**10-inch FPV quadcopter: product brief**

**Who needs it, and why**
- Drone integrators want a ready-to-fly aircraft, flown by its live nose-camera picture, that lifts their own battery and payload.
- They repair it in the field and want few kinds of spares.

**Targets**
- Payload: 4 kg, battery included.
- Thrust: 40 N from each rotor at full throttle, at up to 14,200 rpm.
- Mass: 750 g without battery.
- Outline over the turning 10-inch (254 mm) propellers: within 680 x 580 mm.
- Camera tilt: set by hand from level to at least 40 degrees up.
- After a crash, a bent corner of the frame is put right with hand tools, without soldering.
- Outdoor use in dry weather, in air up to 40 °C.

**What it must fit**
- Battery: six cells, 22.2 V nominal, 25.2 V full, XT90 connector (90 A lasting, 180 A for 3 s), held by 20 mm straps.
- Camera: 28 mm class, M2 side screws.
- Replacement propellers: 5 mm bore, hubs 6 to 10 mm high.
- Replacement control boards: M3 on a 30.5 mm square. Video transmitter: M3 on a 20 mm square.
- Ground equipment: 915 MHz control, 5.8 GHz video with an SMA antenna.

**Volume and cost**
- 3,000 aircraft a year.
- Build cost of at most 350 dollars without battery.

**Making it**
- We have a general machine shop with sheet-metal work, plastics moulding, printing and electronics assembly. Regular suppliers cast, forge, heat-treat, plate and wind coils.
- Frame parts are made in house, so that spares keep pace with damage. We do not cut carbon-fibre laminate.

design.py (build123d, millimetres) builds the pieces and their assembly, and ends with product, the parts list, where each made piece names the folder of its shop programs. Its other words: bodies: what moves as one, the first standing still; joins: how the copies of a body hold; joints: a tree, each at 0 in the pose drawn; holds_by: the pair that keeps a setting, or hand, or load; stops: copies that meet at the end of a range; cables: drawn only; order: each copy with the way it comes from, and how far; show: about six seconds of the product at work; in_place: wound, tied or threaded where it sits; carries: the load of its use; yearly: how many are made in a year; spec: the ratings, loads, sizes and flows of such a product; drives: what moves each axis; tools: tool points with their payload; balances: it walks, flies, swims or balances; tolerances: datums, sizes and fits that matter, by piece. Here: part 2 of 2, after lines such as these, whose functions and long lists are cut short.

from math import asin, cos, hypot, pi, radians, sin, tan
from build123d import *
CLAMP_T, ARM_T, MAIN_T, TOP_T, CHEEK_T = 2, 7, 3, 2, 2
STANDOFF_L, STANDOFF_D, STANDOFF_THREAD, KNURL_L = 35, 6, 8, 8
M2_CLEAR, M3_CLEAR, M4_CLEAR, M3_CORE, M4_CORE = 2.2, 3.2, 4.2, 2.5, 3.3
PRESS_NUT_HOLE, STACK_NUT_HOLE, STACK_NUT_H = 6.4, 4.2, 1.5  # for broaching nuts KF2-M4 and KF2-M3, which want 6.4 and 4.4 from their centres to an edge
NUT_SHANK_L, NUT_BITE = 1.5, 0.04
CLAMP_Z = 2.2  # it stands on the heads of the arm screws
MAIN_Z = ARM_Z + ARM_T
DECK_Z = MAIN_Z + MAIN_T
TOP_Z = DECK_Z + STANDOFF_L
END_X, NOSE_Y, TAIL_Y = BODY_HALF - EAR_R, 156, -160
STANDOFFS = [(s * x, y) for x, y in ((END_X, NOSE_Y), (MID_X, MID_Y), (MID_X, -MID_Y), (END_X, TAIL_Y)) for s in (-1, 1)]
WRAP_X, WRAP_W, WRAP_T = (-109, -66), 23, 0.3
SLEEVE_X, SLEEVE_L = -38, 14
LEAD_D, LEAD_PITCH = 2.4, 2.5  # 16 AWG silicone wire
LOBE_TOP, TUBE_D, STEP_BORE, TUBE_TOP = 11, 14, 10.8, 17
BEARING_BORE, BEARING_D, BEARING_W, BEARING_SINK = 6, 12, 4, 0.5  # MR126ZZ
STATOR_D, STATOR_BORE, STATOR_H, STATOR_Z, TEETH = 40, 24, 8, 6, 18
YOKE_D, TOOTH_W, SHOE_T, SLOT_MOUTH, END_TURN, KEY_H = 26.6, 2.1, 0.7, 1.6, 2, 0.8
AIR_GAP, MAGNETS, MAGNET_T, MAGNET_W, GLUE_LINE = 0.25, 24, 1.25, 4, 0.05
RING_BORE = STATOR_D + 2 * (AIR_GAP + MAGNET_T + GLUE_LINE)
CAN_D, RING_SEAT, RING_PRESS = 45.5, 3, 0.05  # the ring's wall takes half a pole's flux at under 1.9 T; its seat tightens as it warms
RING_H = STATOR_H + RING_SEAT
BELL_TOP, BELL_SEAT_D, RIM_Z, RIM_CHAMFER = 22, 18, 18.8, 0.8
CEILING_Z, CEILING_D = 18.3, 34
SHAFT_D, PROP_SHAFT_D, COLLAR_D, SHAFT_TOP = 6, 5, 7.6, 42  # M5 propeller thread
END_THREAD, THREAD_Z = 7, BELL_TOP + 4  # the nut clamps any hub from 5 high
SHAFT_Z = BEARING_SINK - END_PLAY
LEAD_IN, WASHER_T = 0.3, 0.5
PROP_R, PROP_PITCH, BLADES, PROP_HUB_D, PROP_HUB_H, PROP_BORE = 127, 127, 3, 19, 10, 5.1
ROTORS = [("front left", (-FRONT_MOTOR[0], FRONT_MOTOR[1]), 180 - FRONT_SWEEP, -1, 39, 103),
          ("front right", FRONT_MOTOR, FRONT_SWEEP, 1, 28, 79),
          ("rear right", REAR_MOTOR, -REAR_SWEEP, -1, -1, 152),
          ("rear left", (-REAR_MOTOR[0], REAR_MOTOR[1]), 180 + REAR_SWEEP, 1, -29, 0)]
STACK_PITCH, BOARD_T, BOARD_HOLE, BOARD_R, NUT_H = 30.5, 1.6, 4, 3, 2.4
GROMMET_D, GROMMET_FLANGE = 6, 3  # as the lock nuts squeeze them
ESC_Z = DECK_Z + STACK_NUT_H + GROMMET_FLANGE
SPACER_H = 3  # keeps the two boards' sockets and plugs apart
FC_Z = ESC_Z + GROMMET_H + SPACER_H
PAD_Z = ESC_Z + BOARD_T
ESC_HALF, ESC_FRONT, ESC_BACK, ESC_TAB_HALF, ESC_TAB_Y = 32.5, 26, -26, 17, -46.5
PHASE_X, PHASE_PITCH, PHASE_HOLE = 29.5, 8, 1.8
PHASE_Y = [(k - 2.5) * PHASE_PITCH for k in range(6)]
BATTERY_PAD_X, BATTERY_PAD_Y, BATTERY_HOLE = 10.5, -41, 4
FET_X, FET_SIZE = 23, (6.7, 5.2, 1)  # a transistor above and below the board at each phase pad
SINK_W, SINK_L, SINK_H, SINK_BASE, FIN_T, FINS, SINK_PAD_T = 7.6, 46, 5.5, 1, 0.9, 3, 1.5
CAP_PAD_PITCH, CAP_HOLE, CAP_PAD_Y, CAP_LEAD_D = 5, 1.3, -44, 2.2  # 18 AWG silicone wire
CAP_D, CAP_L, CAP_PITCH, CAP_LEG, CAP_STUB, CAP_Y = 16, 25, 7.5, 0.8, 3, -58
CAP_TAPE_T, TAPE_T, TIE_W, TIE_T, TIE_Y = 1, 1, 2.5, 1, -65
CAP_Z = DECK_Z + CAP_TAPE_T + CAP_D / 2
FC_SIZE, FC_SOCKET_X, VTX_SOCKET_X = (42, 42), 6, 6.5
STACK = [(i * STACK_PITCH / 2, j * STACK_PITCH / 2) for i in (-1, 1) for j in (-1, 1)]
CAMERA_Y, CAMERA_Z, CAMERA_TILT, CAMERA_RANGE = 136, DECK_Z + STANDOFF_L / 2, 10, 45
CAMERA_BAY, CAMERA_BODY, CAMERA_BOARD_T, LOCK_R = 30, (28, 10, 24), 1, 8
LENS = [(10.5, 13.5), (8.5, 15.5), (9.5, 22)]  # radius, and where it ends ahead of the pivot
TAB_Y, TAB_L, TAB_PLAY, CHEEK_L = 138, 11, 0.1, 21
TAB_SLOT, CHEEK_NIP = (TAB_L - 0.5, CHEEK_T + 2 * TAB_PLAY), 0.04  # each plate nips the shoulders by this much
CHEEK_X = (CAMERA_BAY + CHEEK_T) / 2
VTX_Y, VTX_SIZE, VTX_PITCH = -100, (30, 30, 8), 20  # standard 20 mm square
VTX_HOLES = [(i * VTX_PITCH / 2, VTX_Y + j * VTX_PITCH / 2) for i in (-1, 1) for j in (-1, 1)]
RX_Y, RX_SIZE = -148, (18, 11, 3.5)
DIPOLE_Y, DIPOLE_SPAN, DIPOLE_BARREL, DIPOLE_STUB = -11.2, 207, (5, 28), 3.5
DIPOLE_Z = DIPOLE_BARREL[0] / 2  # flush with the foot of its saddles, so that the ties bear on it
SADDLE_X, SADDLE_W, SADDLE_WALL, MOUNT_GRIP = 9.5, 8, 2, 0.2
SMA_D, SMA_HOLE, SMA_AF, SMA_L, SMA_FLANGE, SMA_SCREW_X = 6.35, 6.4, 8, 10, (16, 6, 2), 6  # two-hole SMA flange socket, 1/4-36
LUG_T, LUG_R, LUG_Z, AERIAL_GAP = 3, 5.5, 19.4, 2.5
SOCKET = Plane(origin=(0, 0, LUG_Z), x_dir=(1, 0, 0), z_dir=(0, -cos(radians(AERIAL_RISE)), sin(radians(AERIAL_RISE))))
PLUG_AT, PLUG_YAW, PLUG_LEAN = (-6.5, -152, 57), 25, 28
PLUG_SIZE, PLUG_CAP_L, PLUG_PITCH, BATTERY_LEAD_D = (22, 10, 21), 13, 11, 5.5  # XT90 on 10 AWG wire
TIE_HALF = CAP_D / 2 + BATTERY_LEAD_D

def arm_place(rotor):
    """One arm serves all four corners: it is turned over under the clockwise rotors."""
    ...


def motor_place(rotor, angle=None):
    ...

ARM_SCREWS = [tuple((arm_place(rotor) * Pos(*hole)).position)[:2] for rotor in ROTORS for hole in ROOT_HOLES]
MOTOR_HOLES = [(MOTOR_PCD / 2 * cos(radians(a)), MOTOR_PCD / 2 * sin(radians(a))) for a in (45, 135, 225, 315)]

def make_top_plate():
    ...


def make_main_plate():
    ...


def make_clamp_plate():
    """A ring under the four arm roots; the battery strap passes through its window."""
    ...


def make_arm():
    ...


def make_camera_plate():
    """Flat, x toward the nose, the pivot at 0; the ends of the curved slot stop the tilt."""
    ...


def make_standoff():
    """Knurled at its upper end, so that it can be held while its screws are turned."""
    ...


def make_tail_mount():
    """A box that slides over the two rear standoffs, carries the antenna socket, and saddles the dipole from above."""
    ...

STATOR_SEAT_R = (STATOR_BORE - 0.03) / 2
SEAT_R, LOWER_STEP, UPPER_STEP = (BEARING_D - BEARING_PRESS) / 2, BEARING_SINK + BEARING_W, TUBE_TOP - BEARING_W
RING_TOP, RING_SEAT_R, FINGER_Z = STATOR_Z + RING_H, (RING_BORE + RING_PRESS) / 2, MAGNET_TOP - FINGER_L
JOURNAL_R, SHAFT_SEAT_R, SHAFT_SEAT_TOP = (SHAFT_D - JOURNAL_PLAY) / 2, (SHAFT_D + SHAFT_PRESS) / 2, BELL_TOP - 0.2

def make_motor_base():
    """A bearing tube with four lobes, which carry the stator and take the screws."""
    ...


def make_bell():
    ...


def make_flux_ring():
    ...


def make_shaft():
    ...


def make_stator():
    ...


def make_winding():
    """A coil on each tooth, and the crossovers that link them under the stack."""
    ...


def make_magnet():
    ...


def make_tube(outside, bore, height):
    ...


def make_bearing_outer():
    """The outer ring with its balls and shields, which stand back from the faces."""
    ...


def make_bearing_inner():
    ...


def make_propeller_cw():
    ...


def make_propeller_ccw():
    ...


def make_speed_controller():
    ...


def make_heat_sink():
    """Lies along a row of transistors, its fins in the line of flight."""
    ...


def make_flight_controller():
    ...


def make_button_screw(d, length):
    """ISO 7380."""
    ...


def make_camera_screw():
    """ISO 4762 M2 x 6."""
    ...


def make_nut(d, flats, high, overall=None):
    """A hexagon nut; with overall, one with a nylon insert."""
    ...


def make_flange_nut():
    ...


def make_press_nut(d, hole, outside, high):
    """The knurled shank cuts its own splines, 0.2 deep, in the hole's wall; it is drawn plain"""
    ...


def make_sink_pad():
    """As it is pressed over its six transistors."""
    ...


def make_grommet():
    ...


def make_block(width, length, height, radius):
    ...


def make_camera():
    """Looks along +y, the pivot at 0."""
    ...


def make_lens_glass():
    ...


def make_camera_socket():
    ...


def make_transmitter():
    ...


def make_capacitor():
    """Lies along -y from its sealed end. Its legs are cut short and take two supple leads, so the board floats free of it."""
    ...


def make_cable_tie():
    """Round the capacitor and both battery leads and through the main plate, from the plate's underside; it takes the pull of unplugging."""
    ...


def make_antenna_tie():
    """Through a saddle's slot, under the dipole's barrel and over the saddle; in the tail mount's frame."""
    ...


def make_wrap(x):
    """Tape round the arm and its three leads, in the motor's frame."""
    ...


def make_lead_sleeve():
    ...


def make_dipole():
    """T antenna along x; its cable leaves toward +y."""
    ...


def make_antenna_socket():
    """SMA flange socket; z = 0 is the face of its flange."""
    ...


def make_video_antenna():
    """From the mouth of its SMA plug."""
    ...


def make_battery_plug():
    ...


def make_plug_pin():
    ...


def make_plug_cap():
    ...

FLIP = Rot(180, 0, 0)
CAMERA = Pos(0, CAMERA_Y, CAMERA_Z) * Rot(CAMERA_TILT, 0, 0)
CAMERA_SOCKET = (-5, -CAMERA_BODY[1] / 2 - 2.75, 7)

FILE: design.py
CAMERA_SEATS = [CAMERA * Pos(s * (CHEEK_X + CHEEK_T / 2), 0, z) * Rot(0, s * 90, 0) for z in (0, -LOCK_R) for s in (-1, 1)]
MOUNT = Pos(0, TAIL_Y, DECK_Z)
AERIAL = MOUNT * SOCKET.location
PLUG = Pos(*PLUG_AT) * Rot(0, 0, PLUG_YAW) * Rot(PLUG_LEAN, 0, 0)
MOTORS = [motor_place(rotor) for rotor in ROTORS]
BELLS = [motor_place(rotor, rotor[5]) for rotor in ROTORS]
PROPS = [motor_place(rotor, rotor[4]) * Pos(0, 0, BELL_TOP) for rotor in ROTORS]
BEARING_Z = (BEARING_SINK, UPPER_STEP)

if __name__ == "__main__":
    arm, cheek, standoff = make_arm(), make_camera_plate(), make_standoff()
    base, bell, ring, shaft = make_motor_base(), make_bell(), make_flux_ring(), make_shaft()
    stator, winding, magnet = make_stator(), make_winding(), make_magnet()
    outer_ring, inner_ring = make_bearing_outer(), make_bearing_inner()
    cw, ccw = make_propeller_cw(), make_propeller_ccw()
    m4x8, m4x14 = make_button_screw(4, 8), make_button_screw(4, 14)
    m3x6, m3x12, m3x30 = [make_button_screw(3, length) for length in (6, 12, 30)]
    m2x6 = make_camera_screw()
    washer, grommet, spacer = make_tube(7, 3.2, WASHER_T), make_grommet(), make_tube(GROMMET_D, M3_CLEAR, SPACER_H)
    sink, sink_pad, antenna_tie = make_heat_sink(), make_sink_pad(), make_antenna_tie()
    press_nut, stack_nut = make_press_nut(4, PRESS_NUT_HOLE, 8.7, 2), make_press_nut(3, STACK_NUT_HOLE, 5.6, STACK_NUT_H)
    lock_nut, prop_nut = make_nut(3, 5.5, NUT_H, 4), make_flange_nut()
    inner_wrap, outer_wrap, sleeve, pin = make_wrap(WRAP_X[0]), make_wrap(WRAP_X[1]), make_lead_sleeve(), make_plug_pin()
    assembly = Compound(children=[
        Pos(0, 0, MAIN_Z) * make_main_plate(),  # Main plate-1
        Pos(0, 0, CLAMP_Z) * make_clamp_plate(),  # Clamp plate-1
        Pos(0, 0, TOP_Z) * make_top_plate(),  # Top plate-1
        *[arm_place(rotor) * arm for rotor in ROTORS],  # Arm
        *[Pos(*at, DECK_Z) * press_nut for at in ARM_SCREWS],  # Press nut
        *[Pos(*at, CLAMP_Z) * FLIP * m4x14 for at in ARM_SCREWS],  # Arm screw, thread lock
        *[Pos(*at, DECK_Z) * standoff for at in STANDOFFS],  # Standoff
        *[Pos(*at, MAIN_Z) * FLIP * m4x8 for at in STANDOFFS],  # Standoff screw, thread lock
        *[Pos(*at, TOP_Z + TOP_T) * m4x8 for at in STANDOFFS],  # Standoff screw, thread lock
        *[m * base for m in MOTORS],  # Motor base
        *[m * Pos(0, 0, STATOR_Z) * stator for m in MOTORS],  # Motor stator
        *[m * Pos(0, 0, STATOR_Z) * winding for m in MOTORS],  # Motor winding
        *[m * Pos(0, 0, z) * outer_ring for m in MOTORS for z in BEARING_Z],  # Bearing outer ring
        *[m * Pos(0, 0, z) * inner_ring for m in MOTORS for z in BEARING_Z],  # Bearing inner ring
        *[m * shaft for m in MOTORS],  # Motor shaft
        *[b * bell for b in BELLS],  # Motor bell
        *[b * Pos(0, 0, STATOR_Z) * ring for b in BELLS],  # Rotor flux ring
        *[b * Pos(0, 0, STATOR_Z) * Rot(0, 0, 360 * k / MAGNETS) * magnet for b in BELLS for k in range(MAGNETS)],  # Rotor magnet
        *[m * Pos(0, 0, SHAFT_Z) * FLIP * washer for m in MOTORS],  # Shaft washer
        *[m * Pos(0, 0, SHAFT_Z - WASHER_T) * FLIP * m3x6 for m in MOTORS],  # Shaft screw, thread lock
        *[m * Pos(*at, -ARM_T) * FLIP * m3x12 for m in MOTORS for at in MOTOR_HOLES],  # Motor screw, thread lock
        *[p * cw for p in PROPS[0::2]],  # Propeller CW
        *[p * ccw for p in PROPS[1::2]],  # Propeller CCW
        *[p * Pos(0, 0, PROP_HUB_H) * prop_nut for p in PROPS],  # Prop nut
        *[m * inner_wrap for m in MOTORS],  # Inner tape wrap
        *[m * outer_wrap for m in MOTORS],  # Outer tape wrap
        *[m * Pos(SLEEVE_X, 0, 0) * sleeve for m in MOTORS],  # Lead sleeve
        *[Pos(*at, MAIN_Z) * FLIP * m3x30 for at in STACK],  # Stack screw, thread lock
        *[Pos(*at, DECK_Z) * stack_nut for at in STACK],  # Stack press nut
        *[Pos(*at, z - GROMMET_FLANGE) * grommet for z in (ESC_Z, FC_Z) for at in STACK],  # Grommet
        Pos(0, 0, ESC_Z) * make_speed_controller(),  # Speed controller board-1
        *[Pos(s * FET_X, 0, PAD_Z) * sink_pad for s in (-1, 1)],  # Thermal pad
        *[Pos(s * FET_X, 0, PAD_Z + SINK_PAD_T) * sink for s in (-1, 1)],  # Heat sink
        *[Pos(*at, PAD_Z + GROMMET_FLANGE) * spacer for at in STACK],  # Stack spacer
        Pos(0, 0, FC_Z) * make_flight_controller(),  # Flight controller board-1
        *[Pos(*at, FC_Z + BOARD_T + GROMMET_FLANGE) * lock_nut for at in STACK],  # Stack lock nut
        Pos(0, TIE_Y, DECK_Z) * make_block(10, 12, CAP_TAPE_T, 1),  # Capacitor pad-1
        Pos(0, CAP_Y, CAP_Z) * make_capacitor(),  # Capacitor-1
        Pos(0, TIE_Y, MAIN_Z) * make_cable_tie(),  # Cable tie-1
        *[Plane.YZ.offset(x - CHEEK_T / 2).location * Pos(CAMERA_Y, CAMERA_Z) * cheek for x in (-CHEEK_X, CHEEK_X)],  # Camera plate
        CAMERA * make_camera(),  # Camera-1
        CAMERA * Pos(0, LENS[-1][1] - 1, 0) * Rot(-90, 0, 0) * make_lens_glass(),  # Camera lens-1
        CAMERA * Pos(0, -CAMERA_BODY[1] / 2, 0) * Rot(-90, 0, 0) * make_block(CAMERA_BODY[0], CAMERA_BODY[2], CAMERA_BOARD_T, 2),  # Camera board-1
        CAMERA * Pos(*CAMERA_SOCKET) * make_camera_socket(),  # Camera socket-1
        *[seat * m2x6 for seat in CAMERA_SEATS],  # Camera screw, thread lock
        Pos(0, VTX_Y, DECK_Z) * make_transmitter(),  # Video transmitter-1
        *[Pos(*at, MAIN_Z) * FLIP * m3x6 for at in VTX_HOLES],  # Transmitter screw, thread lock
        Pos(0, RX_Y, DECK_Z) * make_block(*RX_SIZE[:2], TAPE_T, 1),  # Receiver tape-1
        Pos(0, RX_Y, DECK_Z + TAPE_T) * make_block(*RX_SIZE, 1.5),  # Receiver-1
        MOUNT * make_tail_mount(),  # Tail mount-1
        MOUNT * Pos(0, DIPOLE_Y, DIPOLE_Z) * make_dipole(),  # Receiver antenna-1
        *[MOUNT * Pos(s * SADDLE_X, 0, 0) * antenna_tie for s in (-1, 1)],  # Antenna tie
        AERIAL * Pos(0, 0, -LUG_T / 2) * make_antenna_socket(),  # Antenna socket-1
        *[AERIAL * Pos(s * SMA_SCREW_X, 0, LUG_T / 2) * m2x6 for s in (-1, 1)],  # Antenna socket screw, thread lock
        AERIAL * Pos(0, 0, LUG_T / 2 + AERIAL_GAP) * make_video_antenna(),  # Video antenna-1
        PLUG * make_plug_cap(),  # Battery plug cap-1
        PLUG * Pos(0, 0, PLUG_CAP_L) * make_battery_plug(),  # Battery plug-1
        *[PLUG * Pos(s * PLUG_PITCH / 2, 0, PLUG_CAP_L) * pin for s in (-1, 1)],  # Battery plug pin
    ])


# ================================================================ product
def copies(name, first, last=None):
    """Copies 1 to first, or first to last."""
    return [f"{name}-{k}" for k in (range(1, first + 1) if last is None else range(first, last + 1))]


def point(place, *at):
    return [round(v, 2) for v in (place * Pos(*at)).position]


def cable(d, colour, points, last_on="frame"):
    """A cable through points; it keeps on in the mean direction of its two neighbouring stretches."""
    ways = [(Vector(b) - Vector(a)).normalized() for a, b in zip(points, points[1:])]
    ways = [(a + b).normalized() for a, b in zip(ways[:1] + ways, ways + ways[-1:])]
    bodies = ["frame"] * (len(points) - 1) + [last_on]
    return {"d": d, "finish": f"{colour} rubber", "through": [[b, list(p), [round(v, 3) for v in w]] for b, p, w in zip(bodies, points, ways)]}


def harness(colours, points, across, d=1.0, last_on="frame"):
    """Wires side by side, spread along the direction across."""
    shifts = [Vector(across) * (k - (len(colours) - 1) / 2) for k in range(len(colours))]
    return [cable(d, colour, [tuple(Vector(p) + shift) for p in points], last_on) for colour, shift in zip(colours, shifts)]


# Each motor lead: its place across the arm, its loop between the inner wrap and the board, and its pad.
LOOPS = [[(-1, [(-55.5, 59, 14), (-45, 52, 21), (-44, 34, 24), (-41, 14, 25.5)], 3),
          (0, [(-56, 56, 15.5), (-47, 48, 19.5), (-43, 30, 22), (-38, 17.5, 24)], 4),
          (1, [(-58, 52, 15), (-47, 43, 16.5), (-39.5, 33, 21.5), (-35.5, 24.5, 22.5)], 5)],
         [(1, [(59, 50, 15), (57, 34, 15.5), (55, 18, 20), (47.5, 14, 23), (37, 17.5, 24.5)], 5),
          (0, [(61, 48, 15), (59.5, 30, 19), (58, 13, 22), (48, 7, 25), (38, 9, 26)], 4),
          (-1, [(65, 45, 15), (62.5, 26, 17), (60, 10, 20), (50, 3.5, 23), (38, 4, 25)], 3)],
         [(1, [(70, -56, 12.5), (65, -31, 18.5), (57, -17, 21.5), (48, -9.5, 25.5), (38, -8, 26.5)], 2),
          (0, [(66, -52, 14), (60.5, -32.5, 14.5), (52, -20, 20.5), (41, -13, 24)], 1),
          (-1, [(60.5, -46.5, 13), (53.5, -39, 15), (45, -38, 18.5), (36, -37.5, 22.5), (30.5, -32, 24.5)], 0)],
         [(-1, [(-69.5, -54.5, 13), (-68, -30, 17), (-62.5, -15, 21.5), (-52, -7.5, 24), (-40, -5, 25)], 2),
          (0, [(-65.5, -51.5, 13), (-64, -26.5, 15.5), (-55, -17, 18.5), (-43, -11, 23)], 1),
          (1, [(-61.5, -48.5, 13.5), (-62, -31, 16.5), (-55.5, -18.5, 21), (-46, -15, 24), (-37.5, -17.5, 25.5)], 0)]]
BATTERY_RISE = {1: [(2, -130, 36), (-2, -144.5, 45)], -1: [(-6.5, -132.5, 33), (-8.5, -148.5, 45.5)]}


def motor_lead(rotor, lane, loop, pad):
    motor, y, z = motor_place(rotor), lane * LEAD_PITCH, LEAD_D / 2 + 0.05
    side = 1 if rotor[1][0] > 0 else -1
    along = [(-14.5, y, STATOR_Z - END_TURN - 0.8), (-18.5, y, z + 1.3), (SLEEVE_X + SLEEVE_L + 2, y, z + 0.4), (SLEEVE_X + SLEEVE_L - 2, y, z + 0.3), (SLEEVE_X, y, z + 0.3),
             (WRAP_X[1] + WRAP_W / 2, y, z), (WRAP_X[0], y, z), (WRAP_X[0] - WRAP_W / 2 + 3, y, z), (WRAP_X[0] - WRAP_W / 2 - 1, y, z + 0.1)]
    return cable(LEAD_D, "black", [point(motor, *p) for p in along] + loop + [(side * PHASE_X, PHASE_Y[pad], PAD_Z + LEAD_D / 2)])


def battery_lead(side, colour):
    """From its pad, along the capacitor under the tie, over the transmitter and up through the tail notch."""
    r = BATTERY_LEAD_D / 2
    tied = [(side * BATTERY_PAD_X, BATTERY_PAD_Y, PAD_Z + r + 0.1), (side * (TIE_HALF - r), TIE_Y, CAP_Z), (side * (TIE_HALF - r), CAP_Y - CAP_L + 3, CAP_Z + 3)]
    return cable(BATTERY_LEAD_D, colour, tied + [(side * 7.5, -96, 30.5), (side * 3.5, -112, 33), *BATTERY_RISE[side],
                                                 point(PLUG, side * PLUG_PITCH / 2, 0, 0), point(PLUG, side * PLUG_PITCH / 2, 0, PLUG_CAP_L)])


def capacitor_lead(side, colour):
    """From its pad to the capacitor's leg, bowed so that the board can move."""
    return cable(CAP_LEAD_D, colour, [(side * CAP_PAD_PITCH / 2, CAP_PAD_Y, PAD_Z + CAP_LEAD_D / 2), (side * 3, CAP_PAD_Y - 5.5, CAP_Z + 0.8),
                                      (side * CAP_PITCH / 2, CAP_Y + CAP_STUB, CAP_Z)])


def motor_steps(n):
    """One motor, built aside. The finished rotor is balanced to G6.3 with putty under the bell's rim."""
    stator_steps = [{"put": [f"Motor base-{n}"]},
                    {"put": [f"Bearing outer ring-{2 * n - 1}", f"Bearing inner ring-{2 * n - 1}"], "from": [0, 0, -1], "travel": 10},
                    {"put": [f"Bearing outer ring-{2 * n}", f"Bearing inner ring-{2 * n}"], "from": [0, 0, 1], "travel": 10},
                    {"put": [f"Motor stator-{n}", f"Motor winding-{n}"], "from": [0, 0, 1], "travel": 25}]
    rotor_steps = [{"put": [f"Motor bell-{n}"]},
                   {"put": [f"Motor shaft-{n}"], "from": [0, 0, -1], "travel": 45},
                   {"put": [f"Rotor flux ring-{n}"], "from": [0, 0, -1], "travel": 20},
                   {"put": copies("Rotor magnet", MAGNETS * (n - 1) + 1, MAGNETS * n), "from": [0, 0, -1], "travel": 20}]
    return [{"group": f"rotor {n}", "steps": rotor_steps},
            {"group": f"motor {n}", "steps": stator_steps + [{"put": [f"@rotor {n}"], "from": [0, 0, 1], "travel": 35},
                                                             {"put": [f"Shaft washer-{n}"], "from": [0, 0, -1], "travel": 5},
                                                             {"put": [f"Shaft screw, thread lock-{n}"], "from": [0, 0, -1], "travel": 10}]},
            {"put": [f"@motor {n}"], "from": [0, 0, 1], "travel": 15}]


def thread(male, d, pitch, start, end):
    return {"male": male, "d": d, "pitch": pitch, "from": list(start), "to": list(end)}


def put(names, way, travel):
    return {"put": [names] if isinstance(names, str) else names, "from": list(way), "travel": travel}


ABOVE, BELOW = (0, 0, 1), (0, 0, -1)
OUTWARD, INWARD = tuple(SOCKET.z_dir), tuple(-SOCKET.z_dir)
PLATE = {"material": "aluminium 6061-T6", "finish": "black anodised"}
STATOR = "brushless motor stator 4008, wound, 18N24P 900 KV, 25.2 V 65 A, sensorless"
BEARING = "ball bearing MR126ZZ 6x12x4"
FPV_CAMERA = "FPV camera 28 mm in a metal case, 1500 TVL, 165 degrees, 5 V 0.6 W"
XT90 = "XT90 plug, male, 90 A, with cap"
TIE = {"material": "PA6", "finish": "black plastic"}
SMA_PITCH = round(25.4 / 36, 3)
PROPELLERS = ["Propeller CW-1", "Propeller CCW-1", "Propeller CW-2", "Propeller CCW-2"]
TOP_RPM, PEAK_TORQUE, THRUST, PAYLOAD = 14200, 0.67, 40, 4  # a rotor at full throttle, in N m and N; the load in kg
SHOULDER_AT = TAB_Y - CAMERA_Y + TAB_L / 2 + 2.7
CAMERA_UNIT = ["Camera-1", "Camera lens-1", "Camera board-1", "Camera socket-1"]
CAMERA_SCREWS = copies("Camera screw, thread lock", 4)
NAMES = [f"{rotor[0]} rotor" for rotor in ROTORS]
ESC_TOP, FC_TOP = PAD_Z + 1.5, FC_Z + BOARD_T + 1.5  # the middles of the upper sockets
HAIRPIN_Y, HAIRPIN_R = 33, (FC_Z - ESC_Z) / 2  # the bend of the harness between the boards

product = {
    "name": "10-inch FPV quadcopter drone",
    "yearly": 3000,
    "pieces": {
        "Main plate": {"folder": "main_plate", **PLATE},
        "Clamp plate": {"folder": "clamp_plate", **PLATE},
        "Top plate": {"folder": "top_plate", **PLATE},
        "Arm": {"folder": "arm", **PLATE, "material": "aluminium 7075-T6"},
        "Camera plate": {"folder": "camera_plate", **PLATE},
        "Standoff": {"folder": "standoff", "material": "aluminium 6061-T6", "finish": "black anodised",
                     "threads": [thread(False, 4, 0.7, (0, 0, 0), (0, 0, STANDOFF_THREAD)), thread(False, 4, 0.7, (0, 0, STANDOFF_L), (0, 0, STANDOFF_L - STANDOFF_THREAD))]},
        "Motor base": {"folder": "motor_base", "material": "aluminium 7075-T6", "finish": "aluminium"},
        "Motor bell": {"folder": "motor_bell", "material": "aluminium 7075-T6", "finish": "aluminium"},
        "Rotor flux ring": {"folder": "flux_ring", "material": "mild steel S235", "finish": "black nickel"},
        "Motor shaft": {"folder": "motor_shaft", "material": "stainless steel 420", "finish": "stainless steel",
                        "threads": [thread(True, PROP_SHAFT_D, 0.8, (0, 0, THREAD_Z), (0, 0, SHAFT_TOP)), thread(False, 3, 0.5, (0, 0, SHAFT_Z), (0, 0, SHAFT_Z + END_THREAD))]},
        "Propeller CW": {"folder": "propeller_cw", "material": "PA6-GF30", "finish": "#1a171b plastic"},
        "Propeller CCW": {"folder": "propeller_ccw", "material": "PA6-GF30", "finish": "#1a171b plastic"},
        "Tail mount": {"folder": "tail_mount", "material": "TPU", "finish": "black plastic"},
        "Speed controller board": {"folder": "speed_controller", "material": "FR4", "finish": "black plastic"},
        "Flight controller board": {"folder": "flight_controller", "material": "FR4", "finish": "black plastic"},
        "Heat sink": {"folder": "heat_sink", "material": "aluminium 6063-T6", "finish": "black anodised"},
        "Motor stator": {"bought": STATOR, "material": "electrical steel M270-35A", "finish": "#2f3a33 paint", "grams": 23},
        "Motor winding": {"bought": STATOR, "material": "copper", "finish": "copper", "grams": 18},
        "Rotor magnet": {"bought": "arc magnet N52H 8 x 4 x 1.25", "material": "neodymium", "finish": "nickel", "grams": 0.3},
        "Bearing outer ring": {"bought": BEARING, "material": "bearing steel 100Cr6", "finish": "steel", "grams": 1.2},
        "Bearing inner ring": {"bought": BEARING, "material": "bearing steel 100Cr6", "finish": "steel", "grams": 0.5},
        "Press nut": {"bought": "broaching nut KF2-M4, knurled", "material": "stainless steel 304", "finish": "stainless steel",
                      "threads": [thread(False, 4, 0.7, (0, 0, -NUT_SHANK_L), (0, 0, 2))]},
        "Arm screw, thread lock": {"bought": "ISO7380 M4x14", "finish": "stainless steel"},
        "Standoff screw, thread lock": {"bought": "ISO7380 M4x8", "finish": "stainless steel"},
        "Motor screw, thread lock": {"bought": "ISO7380 M3x12", "finish": "stainless steel"},
        "Shaft screw, thread lock": {"bought": "ISO7380 M3x6"},
        "Shaft washer": {"bought": "ISO7089 M3"},
        "Prop nut": {"bought": "flange nut with nylon insert M5, DIN 6926, aluminium", "material": "aluminium 7075-T6", "finish": "black anodised",
                     "threads": [thread(False, PROP_SHAFT_D, 0.8, (0, 0, 0), (0, 0, 5.2))]},
        "Stack screw, thread lock": {"bought": "ISO7380 M3x30", "finish": "stainless steel"},
        "Stack press nut": {"bought": "broaching nut KF2-M3, knurled", "material": "stainless steel 304", "finish": "stainless steel",
                            "threads": [thread(False, 3, 0.5, (0, 0, -NUT_SHANK_L), (0, 0, STACK_NUT_H))]},
        "Stack spacer": {"bought": "nylon spacer 6 x 3.2 x 3", "material": "PA6", "finish": "black plastic", "grams": 0.07},
        "Thermal pad": {"bought": "self-adhesive thermal pad 1.5 mm, 3 W/mK, insulating", "material": "rubber", "finish": "grey rubber", "grams": 0.8},
        "Stack lock nut": {"bought": "ISO10511 M3"},
        "Transmitter screw, thread lock": {"bought": "ISO7380 M3x6", "finish": "stainless steel"},
        "Camera screw, thread lock": {"bought": "ISO4762 M2x6", "finish": "stainless steel"},
        "Grommet": {"bought": "M3 x 8 damping grommet for a 4 mm hole", "material": "silicone", "finish": "yellow rubber", "grams": 0.15},
        "Inner tape wrap": {"bought": "cloth harness tape 19 mm, two lapped turns", "material": "fabric", "finish": "#232425 fabric", "grams": 0.3},
        "Outer tape wrap": {"bought": "cloth harness tape 19 mm, two lapped turns", "material": "fabric", "finish": "#232425 fabric", "grams": 0.3},
        "Lead sleeve": {"bought": "heat-shrink sleeve 8 mm", "material": "rubber", "finish": "black rubber", "grams": 0.1},
        "Capacitor": {"bought": "electrolytic capacitor 1000 uF 50 V, low ESR, 105 C, 16 x 25", "material": "aluminium", "finish": "#1c2540 plastic", "grams": 7.5},
        "Capacitor pad": {"bought": "double-sided foam tape 1 mm", "material": "foam", "finish": "dark grey foam", "grams": 0.1},
        "Cable tie": {"bought": "cable tie 2.5 x 150", **TIE, "grams": 0.3},
        "Antenna tie": {"bought": "cable tie 2.5 x 100", **TIE, "grams": 0.15},
        "Camera": {"bought": FPV_CAMERA, "material": "aluminium", "finish": "black paint", "grams": 10.5,
                   "threads": [thread(False, 2, 0.4, (s * CAMERA_BAY / 2, 0, z), (s * (CAMERA_BAY / 2 - 5.5), 0, z)) for s in (-1, 1) for z in (0, -LOCK_R)]},
        "Camera lens": {"bought": FPV_CAMERA, "material": "glass", "finish": "clear", "grams": 0.5},
        "Camera board": {"bought": FPV_CAMERA, "material": "FR4", "finish": "#3d3c26 plastic", "grams": 1.5},
        "Camera socket": {"bought": FPV_CAMERA, "material": "PA6", "finish": "#d8c9a3 plastic", "grams": 0.2},
        "Video transmitter": {"bought": "video transmitter 5.8 GHz 1.6 W with heat sink, 9 V 0.8 A", "material": "aluminium", "finish": "black paint", "grams": 9,
                              "threads": [thread(False, 3, 0.5, (x, y - VTX_Y, 0), (x, y - VTX_Y, VTX_SIZE[2])) for x, y in VTX_HOLES]},
        "Receiver": {"bought": "radio receiver 915 MHz in shrink sleeve, 5 V 0.1 A", "material": "FR4", "finish": "#24402c plastic", "grams": 0.8},
        "Receiver tape": {"bought": "double-sided foam tape 1 mm", "material": "foam", "finish": "dark grey foam", "grams": 0.1},

        "Receiver antenna": {"bought": "T dipole antenna 915 MHz", "material": "TPU", "finish": "black plastic", "grams": 3.4},  # the elements inside are 78 long
        "Antenna socket": {"bought": "SMA two-hole flange socket on a pigtail", "material": "brass", "finish": "gold", "grams": 3.2,
                           "threads": [thread(True, SMA_D, SMA_PITCH, (0, 0, 0), (0, 0, SMA_L)),
                                       *[thread(False, 2, 0.4, (s * SMA_SCREW_X, 0, 0), (s * SMA_SCREW_X, 0, -SMA_FLANGE[2])) for s in (-1, 1)]]},
        "Antenna socket screw, thread lock": {"bought": "ISO4762 M2x6", "finish": "stainless steel"},
        "Video antenna": {"bought": "video antenna 5.8 GHz, circular polarised, SMA", "material": "PC", "finish": "black plastic", "grams": 7.5,
                          "threads": [thread(False, SMA_D, SMA_PITCH, (0, 0, 0), (0, 0, SMA_L - LUG_T - AERIAL_GAP))]},
        "Battery plug": {"bought": XT90, "material": "PA6", "finish": "#f0a624 plastic", "grams": 2.6},
        "Battery plug cap": {"bought": XT90, "material": "PA6", "finish": "#35353a plastic", "grams": 1.2},
        "Battery plug pin": {"bought": XT90, "material": "brass", "finish": "gold", "grams": 1.8},
    },
    "bodies": {
        "frame": ["Main plate-1"],
        **{name: [f"Motor shaft-{n}", f"Motor bell-{n}", f"Rotor flux ring-{n}", *copies("Rotor magnet", MAGNETS * (n - 1) + 1, MAGNETS * n),
                  *copies("Bearing inner ring", 2 * n - 1, 2 * n), f"Shaft washer-{n}", f"Shaft screw, thread lock-{n}", PROPELLERS[n - 1], f"Prop nut-{n}"]
           for n, name in enumerate(NAMES, 1)},
        "camera": [*CAMERA_UNIT, *CAMERA_SCREWS],
    },
    "joins": [
        *[[nut, "Main plate-1", "press"] for nut in copies("Press nut", 8) + copies("Stack press nut", 4)],
        *[[f"Bearing outer ring-{k}", f"Motor base-{(k + 1) // 2}", how] for k in range(1, 9) for how in ("press", "glue")],  # with retaining compound, against a step
        *[[f"Motor stator-{n}", f"Motor base-{n}", "glue"] for n in range(1, 5)],
        *[[f"Motor bell-{n}", f"{piece}-{n}", "press"] for n in range(1, 5) for piece in ("Motor shaft", "Rotor flux ring")],
        *[[f"Motor bell-{n}", f"Rotor flux ring-{n}", "glue"] for n in range(1, 5)],  # retaining compound on the spigot
        *[[f"Rotor magnet-{k + 1}", f"Rotor flux ring-{k // MAGNETS + 1}", "glue"] for k in range(4 * MAGNETS)],
        *[[f"{wrap} tape wrap-{n}", f"Arm-{n}", "glue"] for n in range(1, 5) for wrap in ("Inner", "Outer")],
        *[[f"Thermal pad-{n}", piece, "glue"] for n in (1, 2) for piece in ("Speed controller board-1", f"Heat sink-{n}")],
        ["Capacitor-1", "Capacitor pad-1", "glue"], ["Capacitor pad-1", "Main plate-1", "glue"], ["Cable tie-1", "Capacitor-1", "tie"],
        ["Receiver tape-1", "Main plate-1", "glue"], ["Receiver-1", "Receiver tape-1", "glue"],
        ["Tail mount-1", "Standoff-7", "press"], ["Tail mount-1", "Standoff-8", "press"],
        *[[tie, piece, "tie"] for tie in copies("Antenna tie", 2) for piece in ("Receiver antenna-1", "Tail mount-1")],
    ],
    "joints": [
        *[{"name": name, "type": "hinge", "on": "frame", "moves": name, "at": [*rotor[1], MAIN_Z + TUBE_TOP / 2], "axis": [0, 0, 1]} for name, rotor in zip(NAMES, ROTORS)],
        {"name": "camera tilt", "type": "hinge", "on": "frame", "moves": "camera", "at": [0, CAMERA_Y, CAMERA_Z], "axis": [1, 0, 0],
         "range": [-CAMERA_TILT, CAMERA_RANGE - CAMERA_TILT], "holds_by": [CAMERA_SCREWS[2], "Camera plate-1"]},
    ],
    "stops": [{"joint": "camera tilt", "at": at, "between": [CAMERA_SCREWS[2], "Camera plate-1"]} for at in (-CAMERA_TILT, CAMERA_RANGE - CAMERA_TILT)],
    "drives": [{"joint": name, "by": [f"Motor stator-{n}", f"Rotor flux ring-{n}"], "rated": 0.35, "peak": PEAK_TORQUE, "speed": TOP_RPM * 6, "brake": False} for n, name in enumerate(NAMES, 1)],
    "tools": [{"on": "Top plate-1", "at": [0, 0, TOP_Z + TOP_T], "payload_kg": PAYLOAD}],  # battery and load together
    "balances": True,
    # Rails
    #   battery 22.2 V (25.2 V full), which the user straps round the top plate, ahead of and behind the motor leads: XT90 plug, two 10 AWG leads,
    #     speed controller with its capacitor on two 18 AWG leads; 39 A at half throttle, 61 A in a loaded hover
    #   there is no fuse: the flight controller reads the shunts and holds the battery's current to the plug's ratings, 90 A lasting and 180 A for 3 s
    #   each bridge gives 60 A, and its motor's peak of 65 A for 10 s; its processor cuts the power back above 120 C; the upper transistors carry heat sinks
    #   10 V 80 mA and 3.3 V 35 mA: made on the speed controller for its gate drivers and processors
    #   battery 0.6 A: eight-way harness with 1 A contacts to the flight controller, with the four throttle signals and the current signal
    #   5 V 0.5 A (camera, receiver, logic), 9 V 0.8 A (video transmitter) and 3.3 V 0.25 A (processor, gyroscope, overlay, memory): made on the flight controller
    # Loads
    #   each motor: one six-transistor bridge, three 16 AWG leads; its angle is sensed from the idle phase, and it is braked electrically
    #   camera: 5 V, ground and video from the flight controller's three-way front socket
    #   video transmitter: 9 V, ground, video, its return and control from the five-way rear left socket; coaxial cable to the SMA socket
    #   receiver: 5 V, ground, transmit and receive from the four-way rear right socket; coaxial cable to the dipole
    #   the harnesses end in plugs, which are left off; the wires' mass of about 55 g isn't counted
    #   stop: the disarm command and the failsafe shut all four bridges; pulling the plug isolates
    "cables": [
        *[motor_lead(rotor, *lead) for rotor, leads in zip(ROTORS, LOOPS) for lead in leads],
        battery_lead(1, "red"), battery_lead(-1, "black"), capacitor_lead(1, "red"), capacitor_lead(-1, "black"),
        *harness(["red", "black", "yellow", "black", "white", "white", "white", "white"],
                 [(0, ESC_FRONT - 0.5, ESC_TOP), (0, HAIRPIN_Y - HAIRPIN_R, ESC_TOP),
                  *[(0, HAIRPIN_Y + HAIRPIN_R * sin(radians(a)), ESC_TOP + HAIRPIN_R * (1 - cos(radians(a)))) for a in range(0, 181, 45)],
                  (0, HAIRPIN_Y - HAIRPIN_R, FC_TOP), (0, FC_SIZE[1] / 2 - 0.5, FC_TOP)], (-1, 0, 0), 0.9),
        *harness(["red", "black", "yellow"], [(-FC_SOCKET_X, FC_SIZE[1] / 2 - 0.5, FC_Z - 1.5), (-8, 27, FC_Z - 1.3), (-9, 45, 27), (-7, 85, 26), (-5, 108, 33),
                                              point(CAMERA, CAMERA_SOCKET[0], CAMERA_SOCKET[1] + 0.5, CAMERA_SOCKET[2])], (1, 0, 0), 0.9, "camera"),
        *harness(["black", "yellow", "red", "black", "green"], [(-VTX_SOCKET_X, 0.5 - FC_SIZE[1] / 2, FC_TOP), (-8, -35, 36), (-11, -60, 38), (-22, -76, 33), (-33, -81, 31),
                                                                (-36, -86, 29), (-30, -90, 25), (-VTX_SIZE[0] / 2, -93, DECK_Z + 4)], (0.7, -0.3, 0.6), 0.9),
        *harness(["red", "black", "white", "blue"], [(FC_SOCKET_X, 0.5 - FC_SIZE[1] / 2, FC_TOP), (7, -35, 36), (10, -60, 38), (14, -100, 28), (9, -128, 22),
                                                     (4, RX_Y + RX_SIZE[1] / 2, DECK_Z + TAPE_T + 2)], (1, 0, 0), 0.9),
        cable(1.8, "black", [(0, VTX_Y - VTX_SIZE[1] / 2, DECK_Z + 3), (0, -130, 19.5), (0, -144, 23), point(AERIAL, 0, 0, -LUG_T / 2 - 8)]),
        cable(1.2, "black", [(0, RX_Y - RX_SIZE[1] / 2, DECK_Z + TAPE_T + 2), point(MOUNT, 0, DIPOLE_Y + 8, DIPOLE_Z)]),
    ],
    "order": [
        {"put": ["Main plate-1"]},
        put(copies("Press nut", 8) + copies("Stack press nut", 4), ABOVE, 5), put(copies("Stack screw, thread lock", 4), BELOW, 30),
        put("Video transmitter-1", ABOVE, 10), put(copies("Transmitter screw, thread lock", 4), BELOW, 10),
        put(copies("Arm", 4), BELOW, 10), put("Clamp plate-1", BELOW, 10), put(copies("Arm screw, thread lock", 8), BELOW, 20),
        put(copies("Standoff", 8), ABOVE, 10), put(copies("Standoff screw, thread lock", 8), BELOW, 12),
        *[step for n in range(1, 5) for step in motor_steps(n)],
        put(copies("Motor screw, thread lock", 16), BELOW, 15),
        {"put": copies("Lead sleeve", 4), "in_place": "threaded"},  # over the free ends of the leads, then shrunk
        {"put": copies("Inner tape wrap", 4) + copies("Outer tape wrap", 4), "in_place": "wound"},
        put("Receiver tape-1", ABOVE, 10), put("Receiver-1", ABOVE, 10),
        {"group": "tail", "steps": [{"put": ["Tail mount-1"]}, put("Antenna socket-1", INWARD, 15), put(copies("Antenna socket screw, thread lock", 2), OUTWARD, 12),
                                    put("Receiver antenna-1", BELOW, 12), {"put": copies("Antenna tie", 2), "in_place": "tied"}]},
        put("@tail", ABOVE, 40), put("Video antenna-1", OUTWARD, 10),
        {"group": "speed controller", "steps": [{"put": ["Speed controller board-1"]}, put(copies("Grommet", 4), ABOVE, 10),  # squeezed through their holes
                                                put(copies("Thermal pad", 2), ABOVE, 10), put(copies("Heat sink", 2), ABOVE, 10)]},
        put("@speed controller", ABOVE, 40),
        put(["Battery plug-1", "Battery plug cap-1", *copies("Battery plug pin", 2)], ABOVE, 30),  # on its leads, which are soldered now
        put("Capacitor pad-1", ABOVE, 10), put("Capacitor-1", ABOVE, 20), {"put": ["Cable tie-1"], "in_place": "tied"},
        {"group": "flight controller", "steps": [{"put": ["Flight controller board-1"]}, put(copies("Grommet", 5, 8), ABOVE, 10)]},
        put(copies("Stack spacer", 4), ABOVE, 20),
        put("@flight controller", ABOVE, 30),  # with the camera's harness already plugged in underneath
        put(copies("Stack lock nut", 4), ABOVE, 10),
        {"group": "camera", "steps": [{"put": CAMERA_UNIT}, put("Camera plate-1", (-1, 0, 0), 10), put("Camera plate-2", (1, 0, 0), 10),
                                      put(CAMERA_SCREWS[0::2], (-1, 0, 0), 10), put(CAMERA_SCREWS[1::2], (1, 0, 0), 10)]},
        put("@camera", ABOVE, 45),
        {"put": ["Top plate-1"], "path": [[0, 0, TOP_T + 0.5], [0, 30, 0], [0, 0, 60]]},  # its notch slides round the battery leads
        put(copies("Standoff screw, thread lock", 9, 16), ABOVE, 12),
        put(PROPELLERS, ABOVE, 25), put(copies("Prop nut", 4), ABOVE, 12),  # each propeller is balanced first; the nuts take 1.2 N m over their running torque
    ],
    "show": [
        {"move": {"camera tilt": CAMERA_RANGE - CAMERA_TILT}, "seconds": 0.8},
        {"move": {"camera tilt": 15}, "seconds": 0.5},
        {"move": {name: rotor[3] * 360 for name, rotor in zip(NAMES, ROTORS)}, "seconds": 1.2},
        {"move": {name: rotor[3] * 2880 for name, rotor in zip(NAMES, ROTORS)}, "seconds": 3.5, "steady": True},
    ],
    "carries": [{"on": ["Top plate-1"], "newtons": PAYLOAD * 9.81}],
    "tolerances": {
        "Motor base": {"general": "ISO 2768-mK", "datums": [[BEARING_D / 2 - 0.3, 0, UPPER_STEP], [SEAT_R, 0, TUBE_TOP - 2]],
                       "features": [{"at": [SEAT_R, 0, UPPER_STEP + BEARING_W / 2], "size": "H6", "ra": 0.8},
                                    {"at": [SEAT_R, 0, LOWER_STEP - BEARING_W / 2], "size": "H6", "position": 0.02, "ra": 0.8},
                                    {"at": point(Rot(0, 0, 45), STATOR_SEAT_R, 0, STATOR_Z + 2), "size": "h8", "position": 0.02},
                                    {"at": [BEARING_D / 2 - 0.3, 0, LOWER_STEP], "place": 0.04}]},
        "Motor shaft": {"general": "ISO 2768-mK", "datums": [[COLLAR_D / 2 - 0.3, 0, TUBE_TOP], [JOURNAL_R, 0, TUBE_TOP / 2]],
                        "features": [{"at": [JOURNAL_R, 0, TUBE_TOP / 2], "size": "h5", "ra": 0.4}, {"at": [SHAFT_SEAT_R, 0, CEILING_Z + 2], "size": "h5", "position": 0.02, "ra": 0.4},
                                     {"at": [JOURNAL_R - 0.8, 0, SHAFT_Z], "place": 0.04}]},
        "Motor bell": {"general": "ISO 2768-mK", "datums": [[COLLAR_D / 2, 0, CEILING_Z], [SHAFT_D / 2, 0, CEILING_Z + 2]],
                       "features": [{"at": [SHAFT_D / 2, 0, CEILING_Z + 2], "size": "H6"}, {"at": [RING_SEAT_R, 0, RING_TOP - 1.5], "size": "h6", "position": 0.02}]},
        "Rotor flux ring": {"general": "ISO 2768-mK", "datums": [[CAN_D / 2 - 0.4, 0, RING_H], [RING_BORE / 2, 0, RING_H / 2]],
                            "features": [{"at": [RING_BORE / 2, 0, RING_H / 2], "size": "H6"}, {"at": [CAN_D / 2, 0, RING_H / 2], "size": "h8", "position": 0.02}]},
        "Camera plate": {"general": "ISO 2768-mK", "datums": [[SHOULDER_AT, -STANDOFF_L / 2 - CHEEK_NIP, CHEEK_T / 2]],
                         "features": [{"at": [SHOULDER_AT, STANDOFF_L / 2 + CHEEK_NIP, CHEEK_T / 2], "place": 0.04}]},
        "Standoff": {"general": "ISO 2768-mK", "datums": [[STANDOFF_D / 2 - 0.6, 0, 0]], "features": [{"at": [STANDOFF_D / 2 - 0.6, 0, STANDOFF_L], "place": 0.03}]},
    },
    "spec": {"grams": 750, "volts": 22.2, "use": "outdoor", "rpm": TOP_RPM,
             "loads": [{"on": "Motor base-2", "newtons": THRUST, "way": [0, 0, 1]}, {"joint": NAMES[1], "newton_metres": PEAK_TORQUE}]},
}
